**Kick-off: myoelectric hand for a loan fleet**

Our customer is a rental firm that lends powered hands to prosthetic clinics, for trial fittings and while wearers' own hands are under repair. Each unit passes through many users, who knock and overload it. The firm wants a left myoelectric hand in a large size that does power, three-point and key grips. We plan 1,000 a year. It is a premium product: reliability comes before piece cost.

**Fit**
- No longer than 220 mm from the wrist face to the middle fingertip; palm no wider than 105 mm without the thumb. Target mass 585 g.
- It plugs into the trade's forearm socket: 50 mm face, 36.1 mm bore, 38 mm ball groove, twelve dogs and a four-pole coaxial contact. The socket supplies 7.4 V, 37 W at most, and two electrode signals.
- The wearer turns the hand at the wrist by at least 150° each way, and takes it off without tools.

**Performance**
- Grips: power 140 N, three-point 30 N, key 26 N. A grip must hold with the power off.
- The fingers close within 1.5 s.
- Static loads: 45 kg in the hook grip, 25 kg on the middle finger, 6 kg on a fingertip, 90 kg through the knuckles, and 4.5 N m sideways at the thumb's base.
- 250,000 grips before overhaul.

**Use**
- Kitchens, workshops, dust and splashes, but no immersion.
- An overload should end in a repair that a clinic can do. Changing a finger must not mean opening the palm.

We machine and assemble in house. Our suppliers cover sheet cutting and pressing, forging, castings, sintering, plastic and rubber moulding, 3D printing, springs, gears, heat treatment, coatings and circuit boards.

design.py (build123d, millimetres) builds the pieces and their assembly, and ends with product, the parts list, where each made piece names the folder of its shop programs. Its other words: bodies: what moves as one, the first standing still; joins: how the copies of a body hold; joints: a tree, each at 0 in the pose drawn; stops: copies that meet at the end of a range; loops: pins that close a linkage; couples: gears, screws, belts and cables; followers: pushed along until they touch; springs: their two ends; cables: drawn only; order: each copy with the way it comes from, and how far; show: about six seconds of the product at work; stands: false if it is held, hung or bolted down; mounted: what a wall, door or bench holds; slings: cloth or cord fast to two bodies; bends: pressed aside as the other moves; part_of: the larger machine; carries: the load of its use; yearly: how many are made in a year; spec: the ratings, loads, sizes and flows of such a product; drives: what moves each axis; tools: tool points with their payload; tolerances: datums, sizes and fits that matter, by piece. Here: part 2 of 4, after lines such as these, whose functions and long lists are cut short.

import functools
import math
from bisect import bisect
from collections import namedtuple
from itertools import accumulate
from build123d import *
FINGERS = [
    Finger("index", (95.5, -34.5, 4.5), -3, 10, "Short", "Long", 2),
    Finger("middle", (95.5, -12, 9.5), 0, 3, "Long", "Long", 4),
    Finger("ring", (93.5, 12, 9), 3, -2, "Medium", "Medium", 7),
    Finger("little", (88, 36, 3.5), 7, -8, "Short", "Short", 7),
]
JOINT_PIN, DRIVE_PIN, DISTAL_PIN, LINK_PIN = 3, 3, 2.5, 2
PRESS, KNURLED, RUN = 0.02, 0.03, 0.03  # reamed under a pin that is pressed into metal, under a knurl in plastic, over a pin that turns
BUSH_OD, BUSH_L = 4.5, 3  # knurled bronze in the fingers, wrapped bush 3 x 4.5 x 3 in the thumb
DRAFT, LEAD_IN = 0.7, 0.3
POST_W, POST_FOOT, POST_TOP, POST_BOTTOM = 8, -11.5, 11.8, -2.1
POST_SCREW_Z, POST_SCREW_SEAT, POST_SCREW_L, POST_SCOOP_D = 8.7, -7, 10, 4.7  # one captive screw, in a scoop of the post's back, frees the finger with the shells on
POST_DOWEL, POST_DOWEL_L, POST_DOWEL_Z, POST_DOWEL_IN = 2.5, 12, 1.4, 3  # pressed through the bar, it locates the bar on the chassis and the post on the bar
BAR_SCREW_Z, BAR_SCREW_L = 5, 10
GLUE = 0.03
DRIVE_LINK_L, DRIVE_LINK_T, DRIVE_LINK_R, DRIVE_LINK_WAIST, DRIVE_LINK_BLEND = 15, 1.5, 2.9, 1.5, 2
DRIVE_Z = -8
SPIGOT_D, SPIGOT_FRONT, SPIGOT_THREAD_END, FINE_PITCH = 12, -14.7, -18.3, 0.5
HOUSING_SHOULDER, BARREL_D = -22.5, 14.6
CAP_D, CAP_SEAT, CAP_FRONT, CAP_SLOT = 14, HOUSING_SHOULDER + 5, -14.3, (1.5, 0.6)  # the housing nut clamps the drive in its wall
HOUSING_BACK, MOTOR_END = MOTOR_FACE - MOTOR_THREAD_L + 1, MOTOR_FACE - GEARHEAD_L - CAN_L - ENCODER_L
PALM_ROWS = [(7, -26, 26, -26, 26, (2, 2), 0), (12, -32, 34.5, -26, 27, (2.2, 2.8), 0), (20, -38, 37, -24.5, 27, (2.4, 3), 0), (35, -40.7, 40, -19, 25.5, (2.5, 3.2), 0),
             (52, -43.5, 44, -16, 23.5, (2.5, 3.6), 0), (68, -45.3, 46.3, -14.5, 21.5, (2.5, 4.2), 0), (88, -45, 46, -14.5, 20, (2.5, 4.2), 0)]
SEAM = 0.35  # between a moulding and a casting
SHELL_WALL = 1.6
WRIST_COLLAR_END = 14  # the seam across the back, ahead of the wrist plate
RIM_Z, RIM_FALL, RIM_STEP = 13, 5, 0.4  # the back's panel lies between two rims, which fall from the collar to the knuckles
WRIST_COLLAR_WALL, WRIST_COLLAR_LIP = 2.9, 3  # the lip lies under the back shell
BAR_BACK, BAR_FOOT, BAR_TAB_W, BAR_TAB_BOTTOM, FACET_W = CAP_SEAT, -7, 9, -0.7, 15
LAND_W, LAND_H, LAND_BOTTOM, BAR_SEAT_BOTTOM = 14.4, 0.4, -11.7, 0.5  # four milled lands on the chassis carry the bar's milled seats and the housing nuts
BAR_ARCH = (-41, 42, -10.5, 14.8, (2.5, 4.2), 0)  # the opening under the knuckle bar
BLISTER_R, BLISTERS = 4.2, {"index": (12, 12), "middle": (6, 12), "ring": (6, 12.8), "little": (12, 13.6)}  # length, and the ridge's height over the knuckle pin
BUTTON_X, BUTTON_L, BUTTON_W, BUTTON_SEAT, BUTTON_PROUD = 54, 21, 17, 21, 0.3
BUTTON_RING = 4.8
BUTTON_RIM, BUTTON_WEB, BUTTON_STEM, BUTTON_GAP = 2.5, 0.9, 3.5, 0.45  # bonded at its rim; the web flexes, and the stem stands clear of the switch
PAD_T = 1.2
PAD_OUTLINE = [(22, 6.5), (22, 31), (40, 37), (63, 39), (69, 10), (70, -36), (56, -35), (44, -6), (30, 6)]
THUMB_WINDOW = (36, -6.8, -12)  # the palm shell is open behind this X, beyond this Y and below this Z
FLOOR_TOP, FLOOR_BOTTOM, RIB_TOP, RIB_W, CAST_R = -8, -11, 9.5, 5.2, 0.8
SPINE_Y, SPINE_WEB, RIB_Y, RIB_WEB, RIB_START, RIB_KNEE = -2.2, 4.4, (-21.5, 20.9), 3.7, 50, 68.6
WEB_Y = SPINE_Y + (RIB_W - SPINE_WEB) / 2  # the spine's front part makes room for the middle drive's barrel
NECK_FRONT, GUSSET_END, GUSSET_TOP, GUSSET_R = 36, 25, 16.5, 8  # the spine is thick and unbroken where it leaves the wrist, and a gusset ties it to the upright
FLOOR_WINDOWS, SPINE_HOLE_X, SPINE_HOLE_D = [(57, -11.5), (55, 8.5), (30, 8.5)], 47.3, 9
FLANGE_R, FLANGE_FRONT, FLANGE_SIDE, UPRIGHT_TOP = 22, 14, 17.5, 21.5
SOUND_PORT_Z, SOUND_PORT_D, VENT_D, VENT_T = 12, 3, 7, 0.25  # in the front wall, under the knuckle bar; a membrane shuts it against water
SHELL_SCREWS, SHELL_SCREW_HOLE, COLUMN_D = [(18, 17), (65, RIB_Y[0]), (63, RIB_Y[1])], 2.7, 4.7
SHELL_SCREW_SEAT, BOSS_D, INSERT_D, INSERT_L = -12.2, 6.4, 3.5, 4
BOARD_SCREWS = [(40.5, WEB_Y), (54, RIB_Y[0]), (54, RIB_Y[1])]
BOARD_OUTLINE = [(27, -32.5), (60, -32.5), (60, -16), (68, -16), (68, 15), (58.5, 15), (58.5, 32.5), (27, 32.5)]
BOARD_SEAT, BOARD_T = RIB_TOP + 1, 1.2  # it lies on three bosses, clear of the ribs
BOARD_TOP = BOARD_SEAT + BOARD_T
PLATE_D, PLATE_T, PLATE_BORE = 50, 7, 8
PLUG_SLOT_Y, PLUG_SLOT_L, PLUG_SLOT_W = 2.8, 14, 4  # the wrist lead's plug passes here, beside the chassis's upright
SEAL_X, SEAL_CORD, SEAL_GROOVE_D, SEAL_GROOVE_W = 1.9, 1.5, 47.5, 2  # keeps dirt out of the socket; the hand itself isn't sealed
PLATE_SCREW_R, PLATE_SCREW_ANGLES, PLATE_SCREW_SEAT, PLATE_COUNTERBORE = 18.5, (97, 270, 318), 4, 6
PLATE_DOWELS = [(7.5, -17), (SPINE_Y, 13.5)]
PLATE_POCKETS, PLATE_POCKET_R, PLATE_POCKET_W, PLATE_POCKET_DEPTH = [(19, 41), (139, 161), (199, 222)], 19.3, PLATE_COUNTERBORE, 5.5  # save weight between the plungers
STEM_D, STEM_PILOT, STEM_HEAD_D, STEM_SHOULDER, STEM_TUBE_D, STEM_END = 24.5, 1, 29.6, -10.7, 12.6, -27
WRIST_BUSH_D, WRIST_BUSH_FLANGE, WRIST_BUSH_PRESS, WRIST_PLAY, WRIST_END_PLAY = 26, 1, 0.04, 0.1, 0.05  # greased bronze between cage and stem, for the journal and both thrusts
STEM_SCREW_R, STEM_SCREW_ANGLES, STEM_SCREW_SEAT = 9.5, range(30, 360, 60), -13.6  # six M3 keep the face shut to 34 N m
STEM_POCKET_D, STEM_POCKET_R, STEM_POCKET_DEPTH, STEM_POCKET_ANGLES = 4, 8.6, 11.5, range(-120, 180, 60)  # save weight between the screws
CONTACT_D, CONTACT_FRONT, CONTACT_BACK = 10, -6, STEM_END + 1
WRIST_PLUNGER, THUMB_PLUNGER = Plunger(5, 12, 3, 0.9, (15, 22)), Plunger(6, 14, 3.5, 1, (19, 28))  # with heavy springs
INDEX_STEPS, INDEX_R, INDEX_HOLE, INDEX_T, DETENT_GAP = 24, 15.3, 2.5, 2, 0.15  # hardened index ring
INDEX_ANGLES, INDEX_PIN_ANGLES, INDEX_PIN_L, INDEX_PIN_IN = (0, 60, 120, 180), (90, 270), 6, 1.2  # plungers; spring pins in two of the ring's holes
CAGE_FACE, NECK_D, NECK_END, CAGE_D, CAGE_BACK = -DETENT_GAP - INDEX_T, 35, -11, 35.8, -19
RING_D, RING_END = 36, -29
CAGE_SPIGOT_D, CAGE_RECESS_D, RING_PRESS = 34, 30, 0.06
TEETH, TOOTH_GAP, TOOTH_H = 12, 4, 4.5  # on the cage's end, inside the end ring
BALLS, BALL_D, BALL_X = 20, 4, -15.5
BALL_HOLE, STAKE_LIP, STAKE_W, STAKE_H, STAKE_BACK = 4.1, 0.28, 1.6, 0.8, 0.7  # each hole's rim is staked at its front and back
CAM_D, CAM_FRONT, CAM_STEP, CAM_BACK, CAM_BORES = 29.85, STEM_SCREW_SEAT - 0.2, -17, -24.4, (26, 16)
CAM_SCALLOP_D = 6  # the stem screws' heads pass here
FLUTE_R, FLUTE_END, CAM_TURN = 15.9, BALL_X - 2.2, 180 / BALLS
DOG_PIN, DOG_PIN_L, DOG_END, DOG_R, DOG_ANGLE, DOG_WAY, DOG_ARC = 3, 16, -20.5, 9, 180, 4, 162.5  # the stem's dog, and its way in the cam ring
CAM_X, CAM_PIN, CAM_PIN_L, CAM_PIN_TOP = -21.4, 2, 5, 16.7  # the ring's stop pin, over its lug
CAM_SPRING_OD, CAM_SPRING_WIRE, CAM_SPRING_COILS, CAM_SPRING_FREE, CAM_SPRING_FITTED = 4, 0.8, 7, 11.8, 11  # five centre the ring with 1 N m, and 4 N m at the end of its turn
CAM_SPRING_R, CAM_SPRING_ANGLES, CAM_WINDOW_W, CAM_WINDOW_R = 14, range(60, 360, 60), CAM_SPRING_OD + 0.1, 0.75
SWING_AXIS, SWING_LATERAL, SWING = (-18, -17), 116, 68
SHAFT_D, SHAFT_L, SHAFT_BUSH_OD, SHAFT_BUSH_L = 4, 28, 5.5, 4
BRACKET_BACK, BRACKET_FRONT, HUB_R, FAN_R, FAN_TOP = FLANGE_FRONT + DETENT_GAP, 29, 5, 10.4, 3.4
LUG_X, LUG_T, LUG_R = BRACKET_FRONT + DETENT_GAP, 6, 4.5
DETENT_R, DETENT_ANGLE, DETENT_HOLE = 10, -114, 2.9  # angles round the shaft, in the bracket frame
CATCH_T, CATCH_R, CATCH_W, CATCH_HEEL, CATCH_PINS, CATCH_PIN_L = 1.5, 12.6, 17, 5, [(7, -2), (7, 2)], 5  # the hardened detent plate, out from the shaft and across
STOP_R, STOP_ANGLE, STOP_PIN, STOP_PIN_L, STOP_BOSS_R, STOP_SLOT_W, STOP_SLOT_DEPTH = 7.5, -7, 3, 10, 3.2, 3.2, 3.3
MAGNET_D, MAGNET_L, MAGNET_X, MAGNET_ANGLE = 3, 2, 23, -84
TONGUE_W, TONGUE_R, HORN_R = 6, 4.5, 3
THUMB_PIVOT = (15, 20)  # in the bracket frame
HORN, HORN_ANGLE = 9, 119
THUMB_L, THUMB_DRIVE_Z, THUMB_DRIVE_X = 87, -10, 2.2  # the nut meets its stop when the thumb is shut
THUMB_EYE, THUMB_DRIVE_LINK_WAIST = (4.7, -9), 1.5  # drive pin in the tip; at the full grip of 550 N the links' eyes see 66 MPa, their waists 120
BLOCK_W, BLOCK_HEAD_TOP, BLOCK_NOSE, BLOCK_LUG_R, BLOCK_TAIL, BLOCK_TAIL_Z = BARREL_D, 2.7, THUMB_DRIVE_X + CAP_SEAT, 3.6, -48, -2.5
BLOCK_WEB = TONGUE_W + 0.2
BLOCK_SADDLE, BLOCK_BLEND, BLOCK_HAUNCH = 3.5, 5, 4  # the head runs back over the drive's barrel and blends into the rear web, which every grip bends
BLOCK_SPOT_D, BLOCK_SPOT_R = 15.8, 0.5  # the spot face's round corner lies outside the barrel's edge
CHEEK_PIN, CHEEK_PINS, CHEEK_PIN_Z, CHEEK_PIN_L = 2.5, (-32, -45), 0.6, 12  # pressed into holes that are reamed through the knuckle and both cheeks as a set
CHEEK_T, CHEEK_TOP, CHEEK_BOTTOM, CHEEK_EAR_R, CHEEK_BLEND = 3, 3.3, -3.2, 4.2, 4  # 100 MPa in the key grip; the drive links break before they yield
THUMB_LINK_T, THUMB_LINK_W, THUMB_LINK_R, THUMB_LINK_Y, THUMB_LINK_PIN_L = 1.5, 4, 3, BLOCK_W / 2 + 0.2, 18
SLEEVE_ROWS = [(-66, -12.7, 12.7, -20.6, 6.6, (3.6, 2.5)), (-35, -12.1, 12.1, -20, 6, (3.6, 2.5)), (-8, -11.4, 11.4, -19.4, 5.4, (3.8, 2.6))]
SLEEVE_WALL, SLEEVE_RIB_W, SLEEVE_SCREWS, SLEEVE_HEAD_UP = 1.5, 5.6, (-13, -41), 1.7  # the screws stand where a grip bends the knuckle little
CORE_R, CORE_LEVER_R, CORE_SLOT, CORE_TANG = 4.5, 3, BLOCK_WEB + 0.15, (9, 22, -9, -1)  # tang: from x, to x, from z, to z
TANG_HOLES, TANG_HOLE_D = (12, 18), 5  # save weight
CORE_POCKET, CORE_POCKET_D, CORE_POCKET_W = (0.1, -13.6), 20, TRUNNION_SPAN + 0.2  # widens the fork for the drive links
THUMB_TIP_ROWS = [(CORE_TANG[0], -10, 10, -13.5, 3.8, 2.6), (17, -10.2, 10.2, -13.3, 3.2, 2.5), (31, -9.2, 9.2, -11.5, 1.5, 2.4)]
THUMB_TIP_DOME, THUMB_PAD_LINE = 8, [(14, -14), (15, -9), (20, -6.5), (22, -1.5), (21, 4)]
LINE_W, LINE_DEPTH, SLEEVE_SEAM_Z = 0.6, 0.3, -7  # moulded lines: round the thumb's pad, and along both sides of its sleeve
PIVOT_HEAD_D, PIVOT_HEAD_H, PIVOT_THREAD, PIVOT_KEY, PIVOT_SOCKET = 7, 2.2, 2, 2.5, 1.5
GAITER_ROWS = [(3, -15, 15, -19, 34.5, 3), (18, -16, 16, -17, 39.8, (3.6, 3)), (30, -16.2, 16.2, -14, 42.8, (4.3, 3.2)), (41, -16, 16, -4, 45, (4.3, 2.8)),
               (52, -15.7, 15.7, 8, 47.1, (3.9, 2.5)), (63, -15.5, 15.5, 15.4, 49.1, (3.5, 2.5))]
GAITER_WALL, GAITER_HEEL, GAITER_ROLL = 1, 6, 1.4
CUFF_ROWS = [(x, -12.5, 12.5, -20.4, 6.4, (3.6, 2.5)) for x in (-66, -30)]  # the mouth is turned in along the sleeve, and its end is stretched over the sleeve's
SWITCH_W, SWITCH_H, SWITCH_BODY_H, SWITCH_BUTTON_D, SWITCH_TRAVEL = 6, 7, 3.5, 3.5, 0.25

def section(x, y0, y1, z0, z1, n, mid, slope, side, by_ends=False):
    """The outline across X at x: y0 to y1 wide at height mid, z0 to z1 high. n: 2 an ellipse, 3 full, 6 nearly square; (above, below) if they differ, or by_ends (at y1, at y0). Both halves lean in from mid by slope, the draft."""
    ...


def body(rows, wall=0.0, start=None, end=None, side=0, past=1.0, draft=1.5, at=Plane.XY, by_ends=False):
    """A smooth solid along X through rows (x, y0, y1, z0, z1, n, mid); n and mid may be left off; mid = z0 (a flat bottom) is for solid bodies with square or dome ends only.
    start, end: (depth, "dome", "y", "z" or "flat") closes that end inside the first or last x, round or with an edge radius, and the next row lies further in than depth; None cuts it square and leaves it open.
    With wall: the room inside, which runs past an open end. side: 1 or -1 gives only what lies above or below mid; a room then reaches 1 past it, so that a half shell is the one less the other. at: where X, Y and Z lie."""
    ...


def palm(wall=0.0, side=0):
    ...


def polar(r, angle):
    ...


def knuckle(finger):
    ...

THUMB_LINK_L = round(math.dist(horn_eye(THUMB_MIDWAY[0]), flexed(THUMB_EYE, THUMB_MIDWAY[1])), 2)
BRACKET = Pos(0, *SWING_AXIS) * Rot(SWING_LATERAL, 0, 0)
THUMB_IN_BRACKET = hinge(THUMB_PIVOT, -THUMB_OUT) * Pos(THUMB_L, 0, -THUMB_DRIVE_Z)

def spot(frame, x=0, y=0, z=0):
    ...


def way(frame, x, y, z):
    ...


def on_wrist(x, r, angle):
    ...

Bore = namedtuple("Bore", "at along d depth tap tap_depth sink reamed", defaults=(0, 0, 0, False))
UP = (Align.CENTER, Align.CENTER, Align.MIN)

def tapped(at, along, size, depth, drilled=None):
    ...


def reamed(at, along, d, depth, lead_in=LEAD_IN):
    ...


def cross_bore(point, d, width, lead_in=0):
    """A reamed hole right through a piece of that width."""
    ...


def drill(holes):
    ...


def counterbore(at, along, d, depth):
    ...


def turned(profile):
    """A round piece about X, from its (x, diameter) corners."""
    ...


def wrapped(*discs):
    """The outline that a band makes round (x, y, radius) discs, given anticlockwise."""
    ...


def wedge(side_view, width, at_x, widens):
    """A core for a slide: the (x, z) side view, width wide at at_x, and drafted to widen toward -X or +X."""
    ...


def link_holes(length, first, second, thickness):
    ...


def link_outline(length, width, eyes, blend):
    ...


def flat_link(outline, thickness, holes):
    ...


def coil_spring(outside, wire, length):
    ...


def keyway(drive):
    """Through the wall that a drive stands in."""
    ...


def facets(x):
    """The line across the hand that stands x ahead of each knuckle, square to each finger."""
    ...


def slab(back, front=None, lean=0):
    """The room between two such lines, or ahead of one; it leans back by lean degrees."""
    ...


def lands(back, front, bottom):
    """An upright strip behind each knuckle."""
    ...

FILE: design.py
def bar_blank(stock=0):
    with BuildPart() as bar:
        add(palm())
        add(Solid.extrude(Face(section(PALM_ROWS[-3][0], *BAR_ARCH, 0, 0)), (40, 0, 0)), mode=Mode.SUBTRACT)
        split(bisect_by=Plane.XY.offset(BAR_FOOT))
        for finger in FINGERS:  # a ridge and a seat behind each post
            with BuildSketch(Plane(Pos(spot(knuckle(finger), POST_FOOT)) * Rot(finger.roll, 0, 0) * Location(Plane.YZ))):
                add(wrapped((-BAR_TAB_W / 2 + 1, BAR_TAB_BOTTOM + 1, 1), (BAR_TAB_W / 2 - 1, BAR_TAB_BOTTOM + 1, 1), (0, BLISTERS[finger.name][1] - BAR_TAB_W / 2, BAR_TAB_W / 2)))
            extrude(amount=10, both=True)
        with BuildPart(mode=Mode.INTERSECT):
            add(slab(BAR_BACK, POST_FOOT))
            if stock:
                add(lands(BAR_BACK - stock, POST_FOOT + stock, BAR_SEAT_BOTTOM))
    return bar.part


BAR_HOLES = [*[reamed(spot(knuckle(f), POST_FOOT, 0, POST_DOWEL_Z), way(knuckle(f), -1, 0, 0), POST_DOWEL - PRESS, 7) for f in FINGERS],
             *[tapped(spot(knuckle(f), POST_FOOT, 0, z), way(knuckle(f), -1, 0, 0), 2.5, 7) for f in FINGERS for z in (BAR_SCREW_Z, POST_SCREW_Z)]]


def make_knuckle_bar():
    with BuildPart() as bar:
        add(bar_blank())
        drill(BAR_HOLES)
    return bar.part


def on_fan(x, r, angle):
    """A place round the thumb's swing shaft, in the bracket frame."""
    return (x, *polar(r, angle))


THUMB_DETENT = spot(BRACKET, *on_fan(0, DETENT_R, DETENT_ANGLE))[1:]
THUMB_STOP = spot(BRACKET, *on_fan(0, STOP_R, STOP_ANGLE))[1:]


def ribbed_floor():
    """The floor, and the ribs that stand on it between the drives."""
    with BuildSketch() as ribs:
        near, far = SPINE_Y - RIB_W / 2, SPINE_Y + RIB_W / 2
        Polygon((PLATE_T + 1, near), (NECK_FRONT, near), (NECK_FRONT + 4, far - SPINE_WEB), (73.5, far - SPINE_WEB), (73.5, far), (PLATE_T + 1, far), align=None)
        for (start, y), (wide, _), end in zip(BOARD_SCREWS[1:], SHELL_SCREWS[1:], (73, 69.5)):  # slim where the drives' barrels slide past
            for x, width in ((start, RIB_WEB), (wide, COLUMN_D)):
                with Locations(((x + end) / 2, y)):
                    SlotCenterToCenter(end - x, width)
        with Locations(SHELL_SCREWS[0]):
            Circle(COLUMN_D / 2)
    with BuildSketch() as plan:
        left, right, heel = RIB_Y[0] - RIB_W / 2, RIB_Y[1] + RIB_W / 2, SHELL_SCREWS[0][1] + RIB_W / 2
        Polygon((PLATE_T + 1, SPINE_Y - RIB_W / 2), (LUG_X, SPINE_Y - RIB_W / 2), (LUG_X, SWING_AXIS[0] - LUG_R), (RIB_START - 4, left), (75, left),
                (73, 12), (70.5, right), (RIB_START + 2, right), (RIB_START - 16, heel), (FLANGE_FRONT + 2, heel), (FLANGE_FRONT, FLANGE_SIDE), (PLATE_T + 1, FLANGE_SIDE), align=None)
        with Locations(*FLOOR_WINDOWS):
            RectangleRounded(20, 9, 3, mode=Mode.SUBTRACT)
        add(ribs.sketch)
    with BuildPart() as floor:
        with Locations((0, 0, FLOOR_BOTTOM)):
            Box(200, 100, FLOOR_TOP - FLOOR_BOTTOM, align=UP)
        extrude(Plane.XY.offset(FLOOR_TOP) * ribs.sketch, amount=RIB_TOP - FLOOR_TOP)
        top = floor.faces().filter_by(Plane.XY).group_by(Axis.Z)[1][0]
        fillet([edge for wire in top.inner_wires() for edge in wire.edges()], CAST_R)
        extrude(plan.sketch, amount=-2 * FLOOR_BOTTOM, both=True, mode=Mode.INTERSECT)
        with BuildSketch(Plane.XY.offset(RIB_TOP)):  # the board's bosses
            with Locations(*BOARD_SCREWS[1:]):
                Rectangle(RIB_WEB + 0.2, RIB_W)
            add(ribs.sketch, mode=Mode.INTERSECT)
        extrude(amount=BOARD_SEAT - RIB_TOP)
        with BuildSketch(Plane.XZ.offset(-WEB_Y)):  # the one on the spine is ramped, and leaves no notch
            with Locations((BOARD_SCREWS[0][0], RIB_TOP)):
                Trapezoid(9, BOARD_SEAT - RIB_TOP, 22, align=(Align.CENTER, Align.MIN))
        extrude(amount=SPINE_WEB / 2, both=True)
        for y, width in ((WEB_Y, SPINE_WEB), (RIB_Y[0], COLUMN_D)):  # knees against the front wall
            with BuildSketch(Plane.XZ.offset(-y)):
                Polygon((RIB_KNEE, RIB_TOP), (RIB_KNEE + 5, RIB_TOP), (RIB_KNEE + 5, RIB_TOP + 4), align=None)
            extrude(amount=width / 2, both=True)
    return floor.part


def chassis_blank(stock=0):
    with BuildPart() as chassis:
        add(palm(side=-1))  # front wall: flush with the palm below the seam, inside the back shell above it
        add(palm(SHELL_WALL + SEAM, side=1))
        with BuildPart(mode=Mode.INTERSECT):
            add(slab(HOUSING_SHOULDER, BAR_BACK - LAND_H))
            add(lands(BAR_BACK - 1, BAR_BACK + stock, LAND_BOTTOM))
        add(ribbed_floor())
        with BuildSketch(Plane.YZ.offset(PLATE_T - stock)):  # wrist flange with the thumb's rear lug
            Circle(FLANGE_R)
            with Locations((FLANGE_SIDE, FLOOR_TOP)):
                Rectangle(FLANGE_SIDE + FLANGE_R, FLANGE_R, align=(Align.MAX, Align.MAX), mode=Mode.INTERSECT)
            add(wrapped((*SWING_AXIS, LUG_R), (SPINE_Y, SWING_AXIS[1] - LUG_R, 0), (SPINE_Y, FLOOR_TOP, 0), (SWING_AXIS[0] - LUG_R, FLOOR_TOP, 0)))
            add(wrapped((*THUMB_STOP, STOP_BOSS_R), (*SWING_AXIS, LUG_R)))
            add(wrapped((SPINE_Y - RIB_W / 2, FLOOR_BOTTOM, 0), (SPINE_Y + RIB_W / 2, FLOOR_BOTTOM, 0), (SPINE_Y, UPRIGHT_TOP - RIB_W / 2, RIB_W / 2)))
        extrude(amount=FLANGE_FRONT - PLATE_T + stock)
        with BuildSketch(Plane.XZ.offset(-SPINE_Y)) as gusset:
            Polygon((FLANGE_FRONT, 0), (NECK_FRONT, 0), (NECK_FRONT, RIB_TOP), (GUSSET_END, RIB_TOP), (FLANGE_FRONT, GUSSET_TOP), align=None)
            fillet(gusset.vertices().sort_by_distance((GUSSET_END, RIB_TOP))[0], GUSSET_R)
        extrude(amount=RIB_W / 2, both=True)
        with BuildSketch(Plane.YZ.offset(LUG_X)):  # the thumb's front lug, braced to the spine
            add(wrapped((*SWING_AXIS, LUG_R), (SPINE_Y + RIB_W / 2, FLOOR_BOTTOM, 0), (SPINE_Y + RIB_W / 2, FLOOR_TOP, 0), (SWING_AXIS[0] - LUG_R, FLOOR_TOP, 0)))
        extrude(amount=LUG_T)
    return chassis.part


def sound_port():
    """Its place on the outside of the front wall, between the ring and the little finger; z points out."""
    first, second = (Vector(*corner, SOUND_PORT_Z) for corner in facets(BAR_BACK - LAND_H)[5:7])
    return Location(Plane((first + second) / 2, z_dir=Vector(0, 0, 1).cross(first - second)))


def chassis_holes():
    holes, through = [], FLANGE_FRONT - PLATE_T + 1
    for finger in FINGERS:
        at, back = knuckle(finger), way(knuckle(finger), -1, 0, 0)
        holes += [reamed(spot(at, HOUSING_SHOULDER, 0, DRIVE_Z), way(at, 1, 0, 0), SPIGOT_D, 6), Bore(spot(at, BAR_BACK, 0, BAR_SCREW_Z), back, 2.7, 6),
                  reamed(spot(at, BAR_BACK, 0, POST_DOWEL_Z), back, POST_DOWEL + RUN, 6)]
    holes += [Bore((x, y, RIB_TOP), (0, 0, -1), SHELL_SCREW_HOLE, RIB_TOP - FLOOR_BOTTOM + 0.5) for x, y in SHELL_SCREWS]
    holes.append(Bore((SPINE_HOLE_X, WEB_Y + SPINE_WEB / 2, 0), (0, -1, 0), SPINE_HOLE_D, SPINE_WEB + 1))
    holes += [tapped((x, y, BOARD_SEAT), (0, 0, -1), 2, 6) for x, y in BOARD_SCREWS]
    holes += [tapped(on_wrist(PLATE_T, PLATE_SCREW_R, a), (1, 0, 0), 3, through) for a in PLATE_SCREW_ANGLES]
    holes += [reamed((PLATE_T, *at), (1, 0, 0), LINK_PIN - PRESS, through) for at in PLATE_DOWELS]
    holes += [reamed((PLATE_T, *SWING_AXIS), (1, 0, 0), SHAFT_D - PRESS, SHAFT_L + 1.5), reamed((PLATE_T, *THUMB_STOP), (1, 0, 0), STOP_PIN - PRESS, through)]
    return holes + [tapped((PLATE_T, *THUMB_DETENT), (1, 0, 0), THUMB_PLUNGER.d, through + 1), Bore(spot(sound_port()), way(sound_port(), 0, 0, -1), SOUND_PORT_D, 6)]


def make_chassis():
    with BuildPart() as chassis:
        add(chassis_blank())
        drill(chassis_holes())
        for finger in FINGERS:
            keyway(knuckle(finger) * Pos(0, 0, DRIVE_Z))
    return chassis.part


def boss(at, d, rise):
    """A drafted round that stands on its narrow end at at."""
    with BuildPart() as post:
        with Locations(Plane(at, z_dir=(0, 0, rise))):
            Cone(d / 2, d / 2 + polar(abs(rise), DRAFT)[1], abs(rise), align=UP)
    return post.part


def insert_boss():
    """Cored down to the wall, with a seat for a heat-set insert."""
    height, seat_depth = 20, INSERT_L + 0.5
    taper = lambda z: polar(z, DRAFT)[1]
    with BuildPart() as post:
        with BuildSketch(Plane.XZ):
            Polygon((INSERT_D / 2 + 0.02, 0), (BOSS_D / 2, 0), (BOSS_D / 2 + taper(height), height), (1.5 - taper(height), height), (1.5 - taper(seat_depth), seat_depth),
                    (INSERT_D / 2 + 0.02 - taper(seat_depth), seat_depth), align=None)
        revolve(axis=Axis.Z)
    return post.part


def oval(z, height, more=0, taper=0):
    with BuildPart() as plug:
        for level, grow in ((z, more), (z + height, more + polar(height, taper)[1])):
            with BuildSketch(Plane.XY.offset(level)):
                with Locations((BUTTON_X, 0)):
                    Ellipse(BUTTON_L / 2 + grow, BUTTON_W / 2 + grow)
        loft()
    return plug.part


def blister(finger):
    """The knuckle's ridge runs out in the back shell."""
    length, top = BLISTERS[finger.name]
    return knuckle(finger) * body([(x, -BLISTER_R, BLISTER_R, top - 2 * BLISTER_R, top, 2) for x in (BAR_BACK - length, BAR_BACK + 2)], start=(0.75 * length, "dome"), draft=0)


def across_hand(x, lean):
    """A drafted cut across the hand; it faces the fingers."""
    return Plane((x, 0, 0), z_dir=(1, 0, math.tan(math.radians(lean))))


@functools.cache
def wrist_collar_forms():
    with BuildPart() as lip:
        add(palm(SHELL_WALL + 0.05, side=1))
        split(bisect_by=Plane.XY)
        split(bisect_by=Plane.YZ.offset(WRIST_COLLAR_END - 1))
        split(bisect_by=across_hand(WRIST_COLLAR_END + WRIST_COLLAR_LIP, DRAFT), keep=Keep.BOTTOM)
        add(boss((*SHELL_SCREWS[0], RIB_TOP), BOSS_D + 1, 20), mode=Mode.SUBTRACT)  # keys it to the back shell's rear boss
    with BuildPart() as outside:
        add(palm(side=1))
        split(bisect_by=across_hand(WRIST_COLLAR_END, DRAFT), keep=Keep.BOTTOM)
        split(bisect_by=across_hand(PLATE_T + 0.05, -DRAFT))
        add(lip.part)
    with BuildPart() as room:
        add(palm(WRIST_COLLAR_WALL, side=1))
        with BuildSketch(Plane.YZ.offset(PLATE_T - 1)):  # takes the thin edge off the rear rim
            with Locations((0, -1)):
                Ellipse(FLANGE_R + 1.5, FLANGE_R)
        extrude(amount=5)
    return outside.part, room.part


def make_wrist_collar():
    outside, room = wrist_collar_forms()
    with BuildPart() as collar:
        add(outside)
        add(room, mode=Mode.SUBTRACT)
    return collar.part


@functools.cache
def back_shell_forms():
    """The outside, and the room inside."""
    rim = Plane((WRIST_COLLAR_END, 0, RIM_Z), z_dir=way(Rot(0, RIM_FALL, 0), 0, 0, 1))
    with BuildPart() as outside:
        add(palm(side=1))
        split(bisect_by=rim, keep=Keep.BOTTOM)
        with BuildPart():
            add(body([(x, near + RIM_STEP, far - RIM_STEP, *rest) for x, near, far, *rest in PALM_ROWS], side=1))
            split(bisect_by=rim)
        for finger in FINGERS:
            add(blister(finger))
        add(oval(BUTTON_SEAT, 6, 0.15, 2), mode=Mode.SUBTRACT)
        add(slab(BAR_BACK - SEAM, lean=DRAFT), mode=Mode.SUBTRACT)
        split(bisect_by=across_hand(WRIST_COLLAR_END + 0.15, -DRAFT))
    with BuildPart() as room:
        add(palm(SHELL_WALL, side=1))
        add(oval(BUTTON_SEAT - 1.4, 7, 1.5, 2), mode=Mode.SUBTRACT)
        for x, y in SHELL_SCREWS:
            add(Pos(x, y, RIB_TOP) * insert_boss(), mode=Mode.SUBTRACT)
        add(oval(BUTTON_SEAT - 3, 3, -BUTTON_RIM, -2))
    return outside.part, room.part


def make_back_shell():
    outside, room = back_shell_forms()
    with BuildPart() as shell:
        add(outside)
        add(room, mode=Mode.SUBTRACT)
    return shell.part


def thumb_window():
    x, y, z = THUMB_WINDOW
    with BuildPart() as window:
        with BuildSketch(Plane.XY.offset(z)):
            with Locations((x, y)):
                RectangleRounded(45, 45, 5, align=(Align.MAX, Align.MAX))
        extrude(amount=-20, taper=-2)
        with BuildSketch(Plane.XY.offset(THUMB_STOP[1] + STOP_BOSS_R + SEAM)):  # a notch for the thumb's rear lug
            with Locations((PLATE_T + 3.5, y - 5)):
                Rectangle(10, 25, align=(Align.MAX, Align.MAX))
        extrude(amount=-10, taper=-2)
        with BuildSketch(Plane.XY.offset(1)):  # the rim passes the lug as the shell goes on
            with Locations((PLATE_T + 2, THUMB_STOP[0] - STOP_BOSS_R - 0.2)):
                Rectangle(5, 5, align=(Align.MAX, Align.MIN))
        extrude(amount=-9, taper=-DRAFT)
    return window.part

@functools.cache
def palm_shell_forms():
    with BuildPart() as outside:
        add(palm(side=-1))
        add(slab(HOUSING_SHOULDER - SEAM), mode=Mode.SUBTRACT)
        split(bisect_by=across_hand(PLATE_T + 0.05, DRAFT))
        add(thumb_window(), mode=Mode.SUBTRACT)
        for x, y in SHELL_SCREWS:
            add(boss((x, y, SHELL_SCREW_SEAT), 4.9, -20), mode=Mode.SUBTRACT)
            with Locations((x, y, SHELL_SCREW_SEAT - 1)):
                Cylinder(1.45, FLOOR_BOTTOM - SHELL_SCREW_SEAT + 1, align=UP, mode=Mode.SUBTRACT)
    with BuildPart() as room:
        add(palm(SHELL_WALL, side=-1))
        for x, y in SHELL_SCREWS:
            add(boss((x, y, FLOOR_BOTTOM), BOSS_D + 1, -20), mode=Mode.SUBTRACT)
    return outside.part, room.part


def make_palm_shell():
    outside, room = palm_shell_forms()
    with BuildPart() as shell:
        add(outside)
        add(room, mode=Mode.SUBTRACT)
    return shell.part


def pad_form():
    with BuildPart() as form:
        with BuildSketch(Plane.XY.offset(-3)):
            Polygon(*PAD_OUTLINE, align=None)
            fillet(vertices(), 5)
            with Locations(*SHELL_SCREWS[1:]):
                Circle(2.8, mode=Mode.SUBTRACT)
        extrude(amount=-30)
        add(palm(-PAD_T), mode=Mode.INTERSECT)
    return form.part


def make_palm_pad():
    with BuildPart() as pad:
        add(pad_form())
        add(palm(), mode=Mode.SUBTRACT)
    return pad.part


def button_hollow():
    with BuildPart() as hollow:
        add(oval(BUTTON_SEAT, 6, -BUTTON_RIM, -3))
        add(palm(BUTTON_WEB), mode=Mode.INTERSECT)
    return hollow.part


def make_program_button():
    with BuildPart() as button:
        add(oval(BUTTON_SEAT, 6))
        add(Pos(0, 0, BUTTON_PROUD) * palm(), mode=Mode.INTERSECT)
        with BuildPart(mode=Mode.SUBTRACT):  # the ring and spokes that the finger finds it by
            with BuildSketch(Plane.XY.offset(BUTTON_SEAT)):
                with Locations((BUTTON_X, 0)):
                    Circle(BUTTON_RING + 0.3)
                    with PolarLocations(BUTTON_RING + 3.5, 8):
                        Rectangle(7, 0.6)
                    Circle(BUTTON_RING - 0.3, mode=Mode.SUBTRACT)
            extrude(amount=6)
            add(palm(), mode=Mode.SUBTRACT)
        add(button_hollow(), mode=Mode.SUBTRACT)
        with BuildPart():
            add(boss((BUTTON_X, 0, BOARD_TOP + SWITCH_H + BUTTON_GAP), BUTTON_STEM, 8))
            add(palm(), mode=Mode.INTERSECT)
    return button.part


def make_control_board():
    with BuildPart() as board:
        with BuildSketch():
            Polygon(*BOARD_OUTLINE, align=None)
            fillet(vertices(), 1.5)
            with Locations(*BOARD_SCREWS):
                Circle(1.1, mode=Mode.SUBTRACT)
        extrude(amount=BOARD_T)
    return board.part


# ======== Wrist
PILOT_SEAT_D = STEM_D + 2 * RUN  # with room for the stem's hard anodising
PLATE_PROFILE = [(0, PILOT_SEAT_D), (0, PLATE_D - 0.6), (0.3, PLATE_D), (SEAL_X - SEAL_GROOVE_W / 2, PLATE_D), (SEAL_X - SEAL_GROOVE_W / 2, SEAL_GROOVE_D), (SEAL_X + SEAL_GROOVE_W / 2, SEAL_GROOVE_D),
                 (SEAL_X + SEAL_GROOVE_W / 2, PLATE_D), (PLATE_T - 0.3, PLATE_D), (PLATE_T, PLATE_D - 0.6), (PLATE_T, PLATE_BORE), (STEM_PILOT, PLATE_BORE), (STEM_PILOT, PILOT_SEAT_D)]


PLATE_HOLES = [*[Bore(on_wrist(0, PLATE_SCREW_R, a), (1, 0, 0), 3.2, PLATE_T + 1) for a in PLATE_SCREW_ANGLES],
               *[reamed((0, *at), (1, 0, 0), LINK_PIN + RUN, PLATE_T + 1, 0) for at in PLATE_DOWELS],
               *[tapped(on_wrist(STEM_PILOT, STEM_SCREW_R, a), (1, 0, 0), 3, PLATE_T + 0.2) for a in STEM_SCREW_ANGLES],
               *[tapped(on_wrist(0, INDEX_R, a), (1, 0, 0), WRIST_PLUNGER.d, PLATE_T + 2) for a in INDEX_ANGLES], Bore((0, *THUMB_DETENT), (1, 0, 0), THUMB_PLUNGER.d + 0.3, PLATE_T + 1)]


def make_wrist_plate():
    with BuildPart() as plate:
        add(turned(PLATE_PROFILE))
        drill(PLATE_HOLES)
        for angle in PLATE_SCREW_ANGLES:
            counterbore(on_wrist(0, PLATE_SCREW_R, angle), (1, 0, 0), PLATE_COUNTERBORE, PLATE_SCREW_SEAT)
        with BuildSketch(Plane.YZ):
            with Locations((PLUG_SLOT_Y, 0)):
                SlotOverall(PLUG_SLOT_L, PLUG_SLOT_W, rotation=90)
        extrude(amount=PLATE_T, mode=Mode.SUBTRACT)
        with BuildSketch(Plane.YZ.offset(PLATE_T)):
            for start, end in PLATE_POCKETS:
                SlotArc(Edge.make_circle(PLATE_POCKET_R, start_angle=start, end_angle=end), PLATE_POCKET_W)
        extrude(amount=-PLATE_POCKET_DEPTH, mode=Mode.SUBTRACT)
    return plate.part


STEM_PROFILE = [(STEM_PILOT, CONTACT_D + 0.85), (STEM_PILOT, STEM_D - 0.6), (STEM_PILOT - 0.3, STEM_D), (STEM_SHOULDER, STEM_D), (STEM_SHOULDER, STEM_HEAD_D),
                (STEM_SCREW_SEAT, STEM_HEAD_D), (STEM_SCREW_SEAT, STEM_TUBE_D), (STEM_END + 0.4, STEM_TUBE_D), (STEM_END, STEM_TUBE_D - 0.8),
                (STEM_END, PLATE_BORE), (CONTACT_BACK, PLATE_BORE), (CONTACT_BACK, CONTACT_D + 0.05), (STEM_PILOT - 0.4, CONTACT_D + 0.05)]
STEM_HOLES = [Bore(on_wrist(STEM_PILOT, STEM_SCREW_R, a), (-1, 0, 0), 3.2, STEM_PILOT - STEM_SCREW_SEAT + 0.5) for a in STEM_SCREW_ANGLES]
STEM_POCKETS = [Bore(on_wrist(STEM_PILOT, STEM_POCKET_R, a), (-1, 0, 0), STEM_POCKET_D, STEM_POCKET_DEPTH) for a in STEM_POCKET_ANGLES]
DOG_HOLE = reamed(on_wrist(STEM_SCREW_SEAT, DOG_R, DOG_ANGLE), (1, 0, 0), DOG_PIN - PRESS, DOG_END + DOG_PIN_L - STEM_SCREW_SEAT + 0.7)


def make_coupling_stem():
    with BuildPart() as stem:
        add(turned(STEM_PROFILE))
        drill([*STEM_HOLES, *STEM_POCKETS, DOG_HOLE])
    return stem.part


WRIST_BUSH_BACK, WRIST_BUSH_BORE = STEM_SHOULDER + WRIST_END_PLAY, STEM_D + WRIST_PLAY
CAGE_BORE, CAGE_STEP = WRIST_BUSH_D, WRIST_BUSH_BACK + WRIST_BUSH_FLANGE
WRIST_BUSH_PROFILE = [(-WRIST_END_PLAY, WRIST_BUSH_BORE), (-WRIST_END_PLAY, WRIST_BUSH_D - 0.1), (-WRIST_END_PLAY - 0.5, WRIST_BUSH_D + WRIST_BUSH_PRESS), (CAGE_STEP, WRIST_BUSH_D + WRIST_BUSH_PRESS),
                      (CAGE_STEP, STEM_HEAD_D), (WRIST_BUSH_BACK, STEM_HEAD_D), (WRIST_BUSH_BACK, WRIST_BUSH_BORE + 2 * LEAD_IN), (WRIST_BUSH_BACK + LEAD_IN, WRIST_BUSH_BORE)]


def make_wrist_bush():
    return turned(WRIST_BUSH_PROFILE)


CAGE_OUTSIDE = [(RING_END, CAGE_SPIGOT_D - 0.5), (RING_END + 0.5, CAGE_SPIGOT_D + RING_PRESS), (CAGE_BACK, CAGE_SPIGOT_D + RING_PRESS), (CAGE_BACK, CAGE_D - 1), (CAGE_BACK + 0.5, CAGE_D),
                (NECK_END, CAGE_D), (NECK_END + 0.8, NECK_D), (CAGE_FACE, NECK_D)]
CAGE_INSIDE = [(RING_END, CAGE_RECESS_D + 0.6), (RING_END + 0.3, CAGE_RECESS_D), (CAGE_STEP, CAGE_RECESS_D), (CAGE_STEP, CAGE_BORE + 0.6), (CAGE_STEP + 0.3, CAGE_BORE), (CAGE_FACE, CAGE_BORE)]
CAGE_HOLES = [*[Bore(on_wrist(BALL_X, CAGE_D / 2, 360 * k / BALLS), on_wrist(0, -1, 360 * k / BALLS), BALL_HOLE, 4) for k in range(BALLS)],
              *[Bore(on_wrist(CAGE_FACE, INDEX_R, a), (-1, 0, 0), INDEX_HOLE, INDEX_PIN_L - INDEX_PIN_IN) for a in INDEX_PIN_ANGLES]]
CAM_SLOT_L, CAM_SLOT_W = round(2 * polar(CAM_PIN_TOP, CAM_TURN)[1] + CAM_PIN - 0.1, 1), CAM_PIN + 0.1
CAM_WINDOW_FLOOR = CAM_SPRING_R - CAM_SPRING_OD / 2 - 0.05
CAM_WINDOW_EAR = 0.5  # the cutter runs into each corner to this far from both walls, so that the spring's ends seat flat


def spring_windows():
    with BuildPart() as window:
        with BuildSketch(Plane.XZ.offset(-CAM_WINDOW_FLOOR)):
            with Locations((CAM_X, 0)):
                Rectangle(CAM_WINDOW_W, CAM_SPRING_FITTED)
                with GridLocations(CAM_WINDOW_W - 2 * CAM_WINDOW_EAR, CAM_SPRING_FITTED - 2 * CAM_WINDOW_EAR, 2, 2):
                    Circle(CAM_WINDOW_R)
        extrude(amount=CAM_WINDOW_FLOOR - CAGE_D / 2)
    return [Rot(angle, 0, 0) * window.part for angle in CAM_SPRING_ANGLES]


def cage_blank():
    """Before its holes are staked."""
    with BuildPart() as cage:
        add(turned(CAGE_OUTSIDE + CAGE_INSIDE[::-1]))
        drill(CAGE_HOLES)
        with BuildSketch(Plane.YZ.offset(RING_END)):
            with PolarLocations(CAGE_RECESS_D / 2, TEETH, 180 / TEETH):
                Rectangle(6, TOOTH_GAP)
        extrude(amount=TOOTH_H, mode=Mode.SUBTRACT)
        with BuildSketch(Plane.XZ):
            with Locations((CAM_X, 0)):
                SlotOverall(CAM_SLOT_L, CAM_SLOT_W, rotation=90)
        extrude(amount=-CAGE_D / 2, mode=Mode.SUBTRACT)
        add(spring_windows(), mode=Mode.SUBTRACT)
    return cage.part


def make_ball_cage():
    top, rim = CAGE_D / 2, BALL_HOLE / 2
    with BuildPart() as lips:
        with BuildSketch(Plane.XZ):
            Polygon((rim + 0.1, top - STAKE_H), (rim + 0.1, top + 0.05), (rim - STAKE_LIP, top + 0.05), (rim - STAKE_LIP, top), align=None)
        revolve(axis=Axis.Z)
        Box(2 * BALL_HOLE, STAKE_W, 2 * CAGE_D, mode=Mode.INTERSECT)
    with BuildPart() as dents:
        with BuildSketch(Plane.XZ):
            with Locations((rim + STAKE_BACK, top), (-rim - STAKE_BACK, top)):
                Rectangle(STAKE_BACK, STAKE_BACK, rotation=45)
        extrude(amount=STAKE_W / 2, both=True)
    places = [Rot(360 * k / BALLS, 0, 0) * Pos(BALL_X, 0, 0) for k in range(BALLS)]
    with BuildPart() as cage:
        add(cage_blank())
        add([place * lips.part for place in places])
        add([place * dents.part for place in places], mode=Mode.SUBTRACT)
    return cage.part


CAM_OUTSIDE = [(CAM_FRONT, CAM_D - 2 * LEAD_IN), (CAM_FRONT - LEAD_IN, CAM_D), (CAM_BACK, CAM_D)]
CAM_INSIDE = [(CAM_FRONT, CAM_BORES[0]), (CAM_STEP, CAM_BORES[0]), (CAM_STEP, CAM_BORES[1]), (CAM_BACK, CAM_BORES[1])]
CAM_HOLES = [Bore((CAM_X, CAM_D / 2, 0), (0, -1, 0), CAM_PIN, 3.3)]


def make_cam_ring():
    with BuildPart() as ring:
        add(turned(CAM_OUTSIDE + CAM_INSIDE[::-1]))
        with BuildSketch(Plane.YZ.offset(FLUTE_END)):
            with PolarLocations(FLUTE_R, BALLS, CAM_TURN):
                Circle(BALL_D / 2)
        extrude(amount=CAM_FRONT - FLUTE_END, mode=Mode.SUBTRACT)
        with BuildSketch(Plane.YZ.offset(CAM_BACK)):  # leaves the lug that the dog meets
            SlotArc(Edge.make_circle(DOG_R, start_angle=DOG_ANGLE - DOG_ARC, end_angle=DOG_ANGLE + DOG_ARC), DOG_WAY)
            with Locations(*[polar(STEM_SCREW_R, angle) for angle in STEM_SCREW_ANGLES]):
                Circle(CAM_SCALLOP_D / 2)
        extrude(amount=CAM_STEP - CAM_BACK, mode=Mode.SUBTRACT)
        add(spring_windows(), mode=Mode.SUBTRACT)
        drill(CAM_HOLES)
    return ring.part


def make_cam_spring():
    return coil_spring(CAM_SPRING_OD, CAM_SPRING_WIRE, CAM_SPRING_FITTED)


def index_ring_plan():
    with BuildSketch() as outline:
        Circle(NECK_D / 2)
        Circle(WRIST_BUSH_D / 2 + 0.2, mode=Mode.SUBTRACT)
    return outline.sketch, INDEX_T, [Bore((*polar(INDEX_R, 360 * k / INDEX_STEPS), INDEX_T), (0, 0, -1), INDEX_HOLE, INDEX_T + 0.5) for k in range(INDEX_STEPS)]


def make_index_ring():
    return flat_link(*index_ring_plan())


RING_PROFILE = [(CAGE_BACK, CAGE_SPIGOT_D + 0.6), (CAGE_BACK, RING_D - 0.6), (CAGE_BACK - 0.3, RING_D), (RING_END + 0.9, RING_D), (RING_END, RING_D - 1), (RING_END, CAGE_SPIGOT_D), (CAGE_BACK - 0.3, CAGE_SPIGOT_D)]


def make_end_ring():
    return turned(RING_PROFILE)


# ======== Thumb
HORN_EYE = tuple(a + b for a, b in zip(THUMB_PIVOT, polar(HORN, HORN_ANGLE)))


def bracket_blank(stock=0):
    with BuildPart() as bracket:
        with BuildSketch(Plane.YZ.offset(BRACKET_BACK - stock)):
            Circle(FAN_R)
            with Locations((0, FAN_TOP)):
                Rectangle(2 * FAN_R, FAN_R, align=(Align.CENTER, Align.MIN), mode=Mode.SUBTRACT)
            Circle(HUB_R)
        extrude(amount=BRACKET_FRONT - BRACKET_BACK + 2 * stock)
        with BuildSketch(Plane.XZ):
            add(wrapped((BRACKET_BACK + 1, 2, 0), (BRACKET_FRONT - 3, 2, 0), (*THUMB_PIVOT, TONGUE_R)))
            add(wrapped((*THUMB_PIVOT, TONGUE_R), (*HORN_EYE, HORN_R)))
        extrude(amount=TONGUE_W / 2, both=True)
    return bracket.part


CATCH = Location(Plane((BRACKET_BACK, 0, 0), x_dir=on_fan(0, 1, DETENT_ANGLE - SWING / 2), z_dir=(1, 0, 0)))  # where the detent plate lies
BRACKET_HOLES = [reamed((BRACKET_FRONT, 0, 0), (-1, 0, 0), SHAFT_BUSH_OD, BRACKET_FRONT - BRACKET_BACK + 1), cross_bore(THUMB_PIVOT, BUSH_OD, TONGUE_W, LEAD_IN), cross_bore(HORN_EYE, DRIVE_PIN + RUN, TONGUE_W, LEAD_IN),
                 Bore(on_fan(MAGNET_X, FAN_R, MAGNET_ANGLE), on_fan(0, -1, MAGNET_ANGLE), MAGNET_D + 0.05, MAGNET_L),
                 *[Bore(spot(CATCH, *at, CATCH_T), (1, 0, 0), LINK_PIN, CATCH_PIN_L - CATCH_T + 0.1) for at in CATCH_PINS]]
STOP_SLACK = math.degrees((STOP_SLOT_W - STOP_PIN) / 2 / STOP_R)
STOP_ARC = (STOP_ANGLE - SWING + STOP_SLACK, STOP_ANGLE - STOP_SLACK)


def make_thumb_bracket():
    with BuildPart() as bracket:
        add(bracket_blank())
        drill(BRACKET_HOLES)
        with BuildSketch(Plane.YZ.offset(BRACKET_BACK)):
            SlotArc(Edge.make_circle(STOP_R, start_angle=STOP_ARC[0], end_angle=STOP_ARC[1]), STOP_SLOT_W)
        extrude(amount=STOP_SLOT_DEPTH, mode=Mode.SUBTRACT)
        with Locations(CATCH * Pos(CATCH_HEEL, 0)):
            Box(FAN_R, 2 * FAN_R, CATCH_T, align=(Align.MIN, Align.CENTER, Align.MIN), mode=Mode.SUBTRACT)
    return bracket.part


def detent_plate_plan():
    with BuildSketch() as outline:
        Circle(CATCH_R)
        with Locations((CATCH_HEEL + 0.15, 0)):
            Rectangle(CATCH_R, CATCH_W, align=(Align.MIN, Align.CENTER), mode=Mode.INTERSECT)
        fillet([v for v in outline.vertices() if abs(v.Y) > 1], 1)
    holes = [*[(at, LINK_PIN) for at in CATCH_PINS], *[(polar(DETENT_R, side * SWING / 2), DETENT_HOLE) for side in (-1, 1)]]
    return outline.sketch, CATCH_T, [Bore((*at, CATCH_T), (0, 0, -1), d, CATCH_T + 1) for at, d in holes]


def make_detent_plate():
    return flat_link(*detent_plate_plan())


BLOCK_SHOULDER = THUMB_DRIVE_X + HOUSING_SHOULDER
BLOCK_BACK = BLOCK_SHOULDER - BLOCK_SADDLE
BLOCK_BLEND_END = BLOCK_BACK - BLOCK_BLEND
BLOCK_BOTTOM, BLOCK_CHAMFER = THUMB_DRIVE_Z - SPIGOT_D / 2 - 1.1, 4.2
BLOCK_THROAT = THUMB_DRIVE_Z + CAP_D / 2 + 1.7  # the cutter's radius stays clear of the housing nut


def block_top(x):
    """The webs' top leaves the lug and rises toward the rear with the draft of the sleeve's rib."""
    c, s = polar(1, DRAFT)
    return x, (BLOCK_LUG_R - s * x) / c


BLOCK_PIN_HOLES = [cross_bore((0, 0), JOINT_PIN + RUN, BLOCK_WEB, LEAD_IN), *[cross_bore((x, CHEEK_PIN_Z), CHEEK_PIN - PRESS, BLOCK_WEB, LEAD_IN) for x in CHEEK_PINS]]
BLOCK_BORE = reamed((BLOCK_SHOULDER, 0, THUMB_DRIVE_Z), (1, 0, 0), SPIGOT_D, BLOCK_NOSE - BLOCK_SHOULDER + 1)
BLOCK_THREADS = [tapped((x, 0, block_top(x)[1]), (0, 0, -1), 2, 7.2) for x in SLEEVE_SCREWS]


def block_outline():
    with BuildSketch() as outline:
        Polygon((BLOCK_NOSE, BLOCK_BOTTOM), block_top(BLOCK_NOSE), block_top(BLOCK_TAIL), (BLOCK_TAIL, BLOCK_TAIL_Z), (BLOCK_SHOULDER, BLOCK_TAIL_Z), (BLOCK_SHOULDER, BLOCK_BOTTOM), align=None)
        fillet(outline.vertices().sort_by_distance((BLOCK_SHOULDER, BLOCK_TAIL_Z))[0], BLOCK_HAUNCH)
        add(wrapped((BLOCK_NOSE, BLOCK_THROAT, 0), (0, 0, BLOCK_LUG_R), (*block_top(BLOCK_NOSE), 0)))
    return outline.sketch


def make_thumb_knuckle():
    with BuildPart() as block:
        with BuildSketch(Plane.XZ):
            add(block_outline())
        extrude(amount=BLOCK_W / 2, both=True)
        with BuildSketch() as plan:  # the head between two webs
            Rectangle(-2 * BLOCK_TAIL, BLOCK_WEB)
            with Locations((BLOCK_BACK, 0)):
                Rectangle(BLOCK_NOSE - BLOCK_BACK, 2 * BLOCK_W, align=(Align.MIN, Align.CENTER))
            fillet(plan.vertices().sort_by_distance((BLOCK_BACK, 0))[:2], BLOCK_BLEND)
        extrude(amount=-BLOCK_BOTTOM, both=True, mode=Mode.INTERSECT)
        with BuildSketch(Plane.XY.offset(BLOCK_HEAD_TOP)):  # beside the webs the head stays under the sleeve's round roof
            with GridLocations(0, BLOCK_WEB + BLOCK_W, 1, 2):
                Rectangle(-2 * BLOCK_TAIL, BLOCK_W)
        extrude(amount=BLOCK_LUG_R, mode=Mode.SUBTRACT)
        chamfer(block.edges().filter_by(Axis.X).group_by(Axis.Z)[0], BLOCK_CHAMFER)
        with BuildPart(mode=Mode.SUBTRACT) as spot_face:
            with Locations(Plane(BLOCK_BORE.at, z_dir=(-1, 0, 0))):
                Cylinder(BLOCK_SPOT_D / 2, -BLOCK_TAIL, align=UP)
            fillet(spot_face.edges().sort_by(Axis.X)[-1], BLOCK_SPOT_R)
        drill([*BLOCK_PIN_HOLES, BLOCK_BORE, *BLOCK_THREADS])
        keyway(Pos(THUMB_DRIVE_X, 0, THUMB_DRIVE_Z))
    return block.part


def cheek_plan():
    nose, tail, pivot = BLOCK_BLEND_END - 0.2, THUMB_DRIVE_X + MOTOR_END - 0.6, (-THUMB_L, THUMB_DRIVE_Z)
    with BuildSketch() as outline:
        Polygon((nose, CHEEK_BOTTOM), (nose, CHEEK_TOP), (tail - 4.4, CHEEK_TOP), (tail - 5.4, -5.4), (pivot[0], pivot[1] + CHEEK_EAR_R), (pivot[0], pivot[1] - CHEEK_EAR_R),
                (tail - 5, -12.5), (tail, -8), (tail, CHEEK_BOTTOM), align=None)
        fillet([v for v in outline.vertices() if v.X > pivot[0] + 1 and math.dist((v.X, v.Y), (tail, CHEEK_BOTTOM)) > 0.1], 1.2)
        fillet(outline.vertices().sort_by_distance((tail, CHEEK_BOTTOM))[0], CHEEK_BLEND)
        with Locations(pivot):
            Circle(CHEEK_EAR_R)
    holes = [(pivot, JOINT_PIN), *[((x, CHEEK_PIN_Z), CHEEK_PIN) for x in CHEEK_PINS]]
    return outline.sketch, CHEEK_T, [reamed((*at, CHEEK_T), (0, 0, -1), d - PRESS, CHEEK_T + 1, 0.15) for at, d in holes]


def make_thumb_cheek():
    return flat_link(*cheek_plan())


@functools.cache
def sleeve_forms():
    with BuildPart() as room:
        add(body(SLEEVE_ROWS, SLEEVE_WALL, draft=0))
        add(wedge([block_top(BLOCK_TAIL), block_top(0), (0, 9), (BLOCK_TAIL, 9)], SLEEVE_RIB_W, SLEEVE_SCREWS[0], 1), mode=Mode.SUBTRACT)  # a rib that rests on the thumb knuckle
    with BuildPart() as outside:
        add(body(SLEEVE_ROWS, draft=0))
        for side in (-1, 1):
            for x, _, half, *_ in (SLEEVE_ROWS[0], SLEEVE_ROWS[-1]):
                with BuildSketch(Plane.YZ.offset(x)):
                    with Locations((side * (half + LINE_W - LINE_DEPTH), SLEEVE_SEAM_Z)):
                        RegularPolygon(LINE_W, 4)
            loft(mode=Mode.SUBTRACT)
    return outside.part, room.part


SLEEVE_HEADS = [(x, 0, block_top(x)[1] + SLEEVE_HEAD_UP) for x in SLEEVE_SCREWS]
SLEEVE_HOLES = [Bore((x, y, z + 0.7), (0, 0, -1), 2.2, 4, sink=4.5 + 1.4) for x, y, z in SLEEVE_HEADS]


def make_thumb_sleeve():
    outside, room = sleeve_forms()
    with BuildPart() as sleeve:
        add(outside)
        add(room, mode=Mode.SUBTRACT)
        drill(SLEEVE_HOLES)
    return sleeve.part


def core_tang(play=0):
    x0, x1, z0, z1 = CORE_TANG
    with BuildSketch() as outline:
        with Locations(((x0 + x1 - 4) / 2, (z0 + z1) / 2)):
            RectangleRounded(x1 - x0 + 4 + 2 * play, z1 - z0 + 2 * play, 2.5 + play)
    return outline.sketch


def core_outline():
    x0, x1, z0, z1 = CORE_TANG
    with BuildSketch() as outline:
        add(wrapped((0, 0, CORE_R), (*THUMB_EYE, CORE_LEVER_R), (x0, z0 - 0.8, 0), (x0, z1 + 3.5, 0)))
        add(core_tang())
    return outline.sketch


CORE_SLOT_END = THUMB_EYE[0] + DRIVE_LINK_R + 0.3
CORE_HOLES = [cross_bore(THUMB_EYE, DRIVE_PIN + RUN, BLOCK_W, LEAD_IN), reamed((0, BLOCK_W / 2, 0), (0, -1, 0), JOINT_PIN, BLOCK_W / 2), tapped((0, -BLOCK_W / 2, 0), (0, 1, 0), PIVOT_THREAD, 5),
              *[Bore((x, BLOCK_W / 2, sum(CORE_TANG[2:]) / 2), (0, -1, 0), TANG_HOLE_D, BLOCK_W + 0.5) for x in TANG_HOLES]]


def make_thumb_tip_core():
    with BuildPart() as core:
        with BuildSketch(Plane.XZ):
            add(core_outline())
        extrude(amount=BLOCK_W / 2, both=True)
        with Locations((CORE_SLOT_END, 0, 0)):
            Box(20, CORE_SLOT, 40, align=(Align.MAX, Align.CENTER, Align.CENTER), mode=Mode.SUBTRACT)
        with BuildSketch(Plane.XZ):
            with Locations(CORE_POCKET):
                Circle(CORE_POCKET_D / 2)
        extrude(amount=CORE_POCKET_W / 2, both=True, mode=Mode.SUBTRACT)
        drill(CORE_HOLES)
    return core.part


PIVOT_SHOULDER = (BLOCK_W + CORE_SLOT) / 2
PIVOT_L, PIVOT_RELIEF, PIVOT_RELIEF_D = BLOCK_W + 0.2, 0.9, PIVOT_THREAD - 0.5
PIVOT_PROFILE = [(PIVOT_L, 0), (PIVOT_L, PIVOT_RELIEF_D), (PIVOT_L - 0.3, PIVOT_THREAD), (PIVOT_SHOULDER + PIVOT_RELIEF, PIVOT_THREAD), (PIVOT_SHOULDER + PIVOT_RELIEF, PIVOT_RELIEF_D),
                 (PIVOT_SHOULDER, PIVOT_RELIEF_D), (PIVOT_SHOULDER, JOINT_PIN - RUN), (0, JOINT_PIN - RUN), (0, PIVOT_HEAD_D), (0.5 - PIVOT_HEAD_H, PIVOT_HEAD_D), (-PIVOT_HEAD_H, PIVOT_HEAD_D - 1), (-PIVOT_HEAD_H, 0)]


def make_thumb_pivot_screw():
    with BuildPart() as screw:
        add(turned(PIVOT_PROFILE))
        with BuildSketch(Plane.YZ.offset(-PIVOT_HEAD_H)):
            RegularPolygon(PIVOT_KEY / 2, 6, major_radius=False)
        extrude(amount=PIVOT_SOCKET, mode=Mode.SUBTRACT)
    return screw.part


def thumb_tip_forms():
    with BuildPart() as pocket:
        with BuildSketch(Plane.XZ):
            add(core_tang(GLUE))
        extrude(amount=BLOCK_W / 2 + GLUE, both=True)
    with BuildPart() as outside:
        add(body(THUMB_TIP_ROWS, end=(THUMB_TIP_DOME, "dome"), draft=0))
        with BuildPart(mode=Mode.SUBTRACT):
            with BuildSketch(Plane.XZ):
                Polygon(*[(x + LINE_W, z - LINE_W / 2) for x, z in THUMB_PAD_LINE], *THUMB_PAD_LINE[::-1], align=None)
            extrude(amount=BLOCK_W, both=True)
            add(body(THUMB_TIP_ROWS, LINE_DEPTH, end=(THUMB_TIP_DOME, "dome"), draft=0), mode=Mode.SUBTRACT)
    return outside.part, pocket.part


def make_thumb_tip():
    outside, pocket = thumb_tip_forms()
    with BuildPart() as tip:
        add(outside)
        add(pocket, mode=Mode.SUBTRACT)
    return tip.part


def thumb_link_plan():
    return link_outline(THUMB_LINK_L, THUMB_LINK_W, 2 * [THUMB_LINK_R], 3), THUMB_LINK_T, link_holes(THUMB_LINK_L, DRIVE_PIN - PRESS, DRIVE_PIN - PRESS, THUMB_LINK_T)


def make_thumb_link():
    return flat_link(*thumb_link_plan())

@functools.cache
def gaiter_forms():
    """Its outside, and what it lies on and round; in the bracket's frame. The hem is turned in on the palm, and the mouth on the sleeve: a fold that unrolls as the thumb swings and opens."""
    from_hand = BRACKET.inverse()
    with BuildPart() as outside:
        add(body(GAITER_ROWS, draft=0))
        fillet(outside.faces().sort_by(Axis.X)[0].edges(), GAITER_HEEL)
        fillet(outside.faces().sort_by(Axis.X)[-1].edges(), GAITER_ROLL)
    with BuildPart() as hem:
        add(palm(-GAITER_WALL))
        add(thumb_window(), mode=Mode.SUBTRACT)
    with BuildPart() as room:
        add(body(GAITER_ROWS, GAITER_WALL, past=-GAITER_WALL, draft=0))
        fillet(room.faces().sort_by(Axis.X)[0].edges(), GAITER_HEEL - GAITER_WALL)
        fillet(room.faces().sort_by(Axis.X)[-1].edges(), GAITER_ROLL - GAITER_WALL)
        add(from_hand * hem.part, mode=Mode.SUBTRACT)
        add(THUMB_IN_BRACKET * body(CUFF_ROWS, -GAITER_WALL, past=-1, draft=0), mode=Mode.SUBTRACT)
    collar = turned([(-5, 0), (-5, PLATE_D + 1), (PLATE_T + 0.5, PLATE_D + 1), (PLATE_T + 0.5, 0)])
    return outside.part, [room.part, THUMB_IN_BRACKET * body(CUFF_ROWS, draft=0), from_hand * palm(), from_hand * collar]


def make_thumb_gaiter():
    outside, inside = gaiter_forms()
    with BuildPart() as gaiter:
        add(outside)
        for form in inside:
            add(form, mode=Mode.SUBTRACT)
    return gaiter.part


# ======== Bought parts
def dowel(d, length):
    """ISO 8734."""
    with BuildPart() as pin:
        Cylinder(d / 2, length, align=UP)
        chamfer(pin.edges().filter_by(GeomType.CIRCLE), 0.08 * d)
    return pin.part


def bush(bore, outside, length):
    with BuildPart() as sleeve:
        Cylinder(outside / 2, length, align=UP)
        chamfer(sleeve.edges().filter_by(GeomType.CIRCLE), 0.2)
        Cylinder(bore / 2 + 0.01, length, align=UP, mode=Mode.SUBTRACT)
    return sleeve.part


def socket_screw(head, d, length, key, depth):
    """head: its (z, diameter) corners from the top down; the shank points to -z."""
    with BuildPart() as screw:
        with BuildSketch(Plane.XZ):
            Polygon((0, head[0][0]), *[(across / 2, z) for z, across in head], (d / 2, 0.12 * d - length), (0.38 * d, -length), (0, -length), align=None)
        revolve(axis=Axis.Z)
        with BuildSketch(Plane.XY.offset(head[0][0])):
            RegularPolygon(key / 2, 6, major_radius=False)
        extrude(amount=-depth, mode=Mode.SUBTRACT)
    return screw.part


def cap_screw(d, length):
    """ISO 4762."""
    head, key = {2: (3.8, 1.5), 2.5: (4.5, 2), 3: (5.5, 2.5)}[d]
    return socket_screw([(d, 0.92 * head), (0.9 * d, head), (0, head), (0, d)], d, length, key, 0.55 * d)


def spring_pin(d, length, wall):
    """ISO 8752, as it sits in its hole with its slit closed."""
    with BuildPart() as pin:
        Cylinder(d / 2, length, align=UP)
        chamfer(pin.edges().filter_by(GeomType.CIRCLE), wall / 2)
        Cylinder(d / 2 - wall, length, align=UP, mode=Mode.SUBTRACT)
    return pin.part


def make_sleeve_screw():
    """ISO 10642, M2 x 6."""
    return socket_screw([(0, 4.48), (-1.24, 2)], 2, 6, 1.3, 0.9)
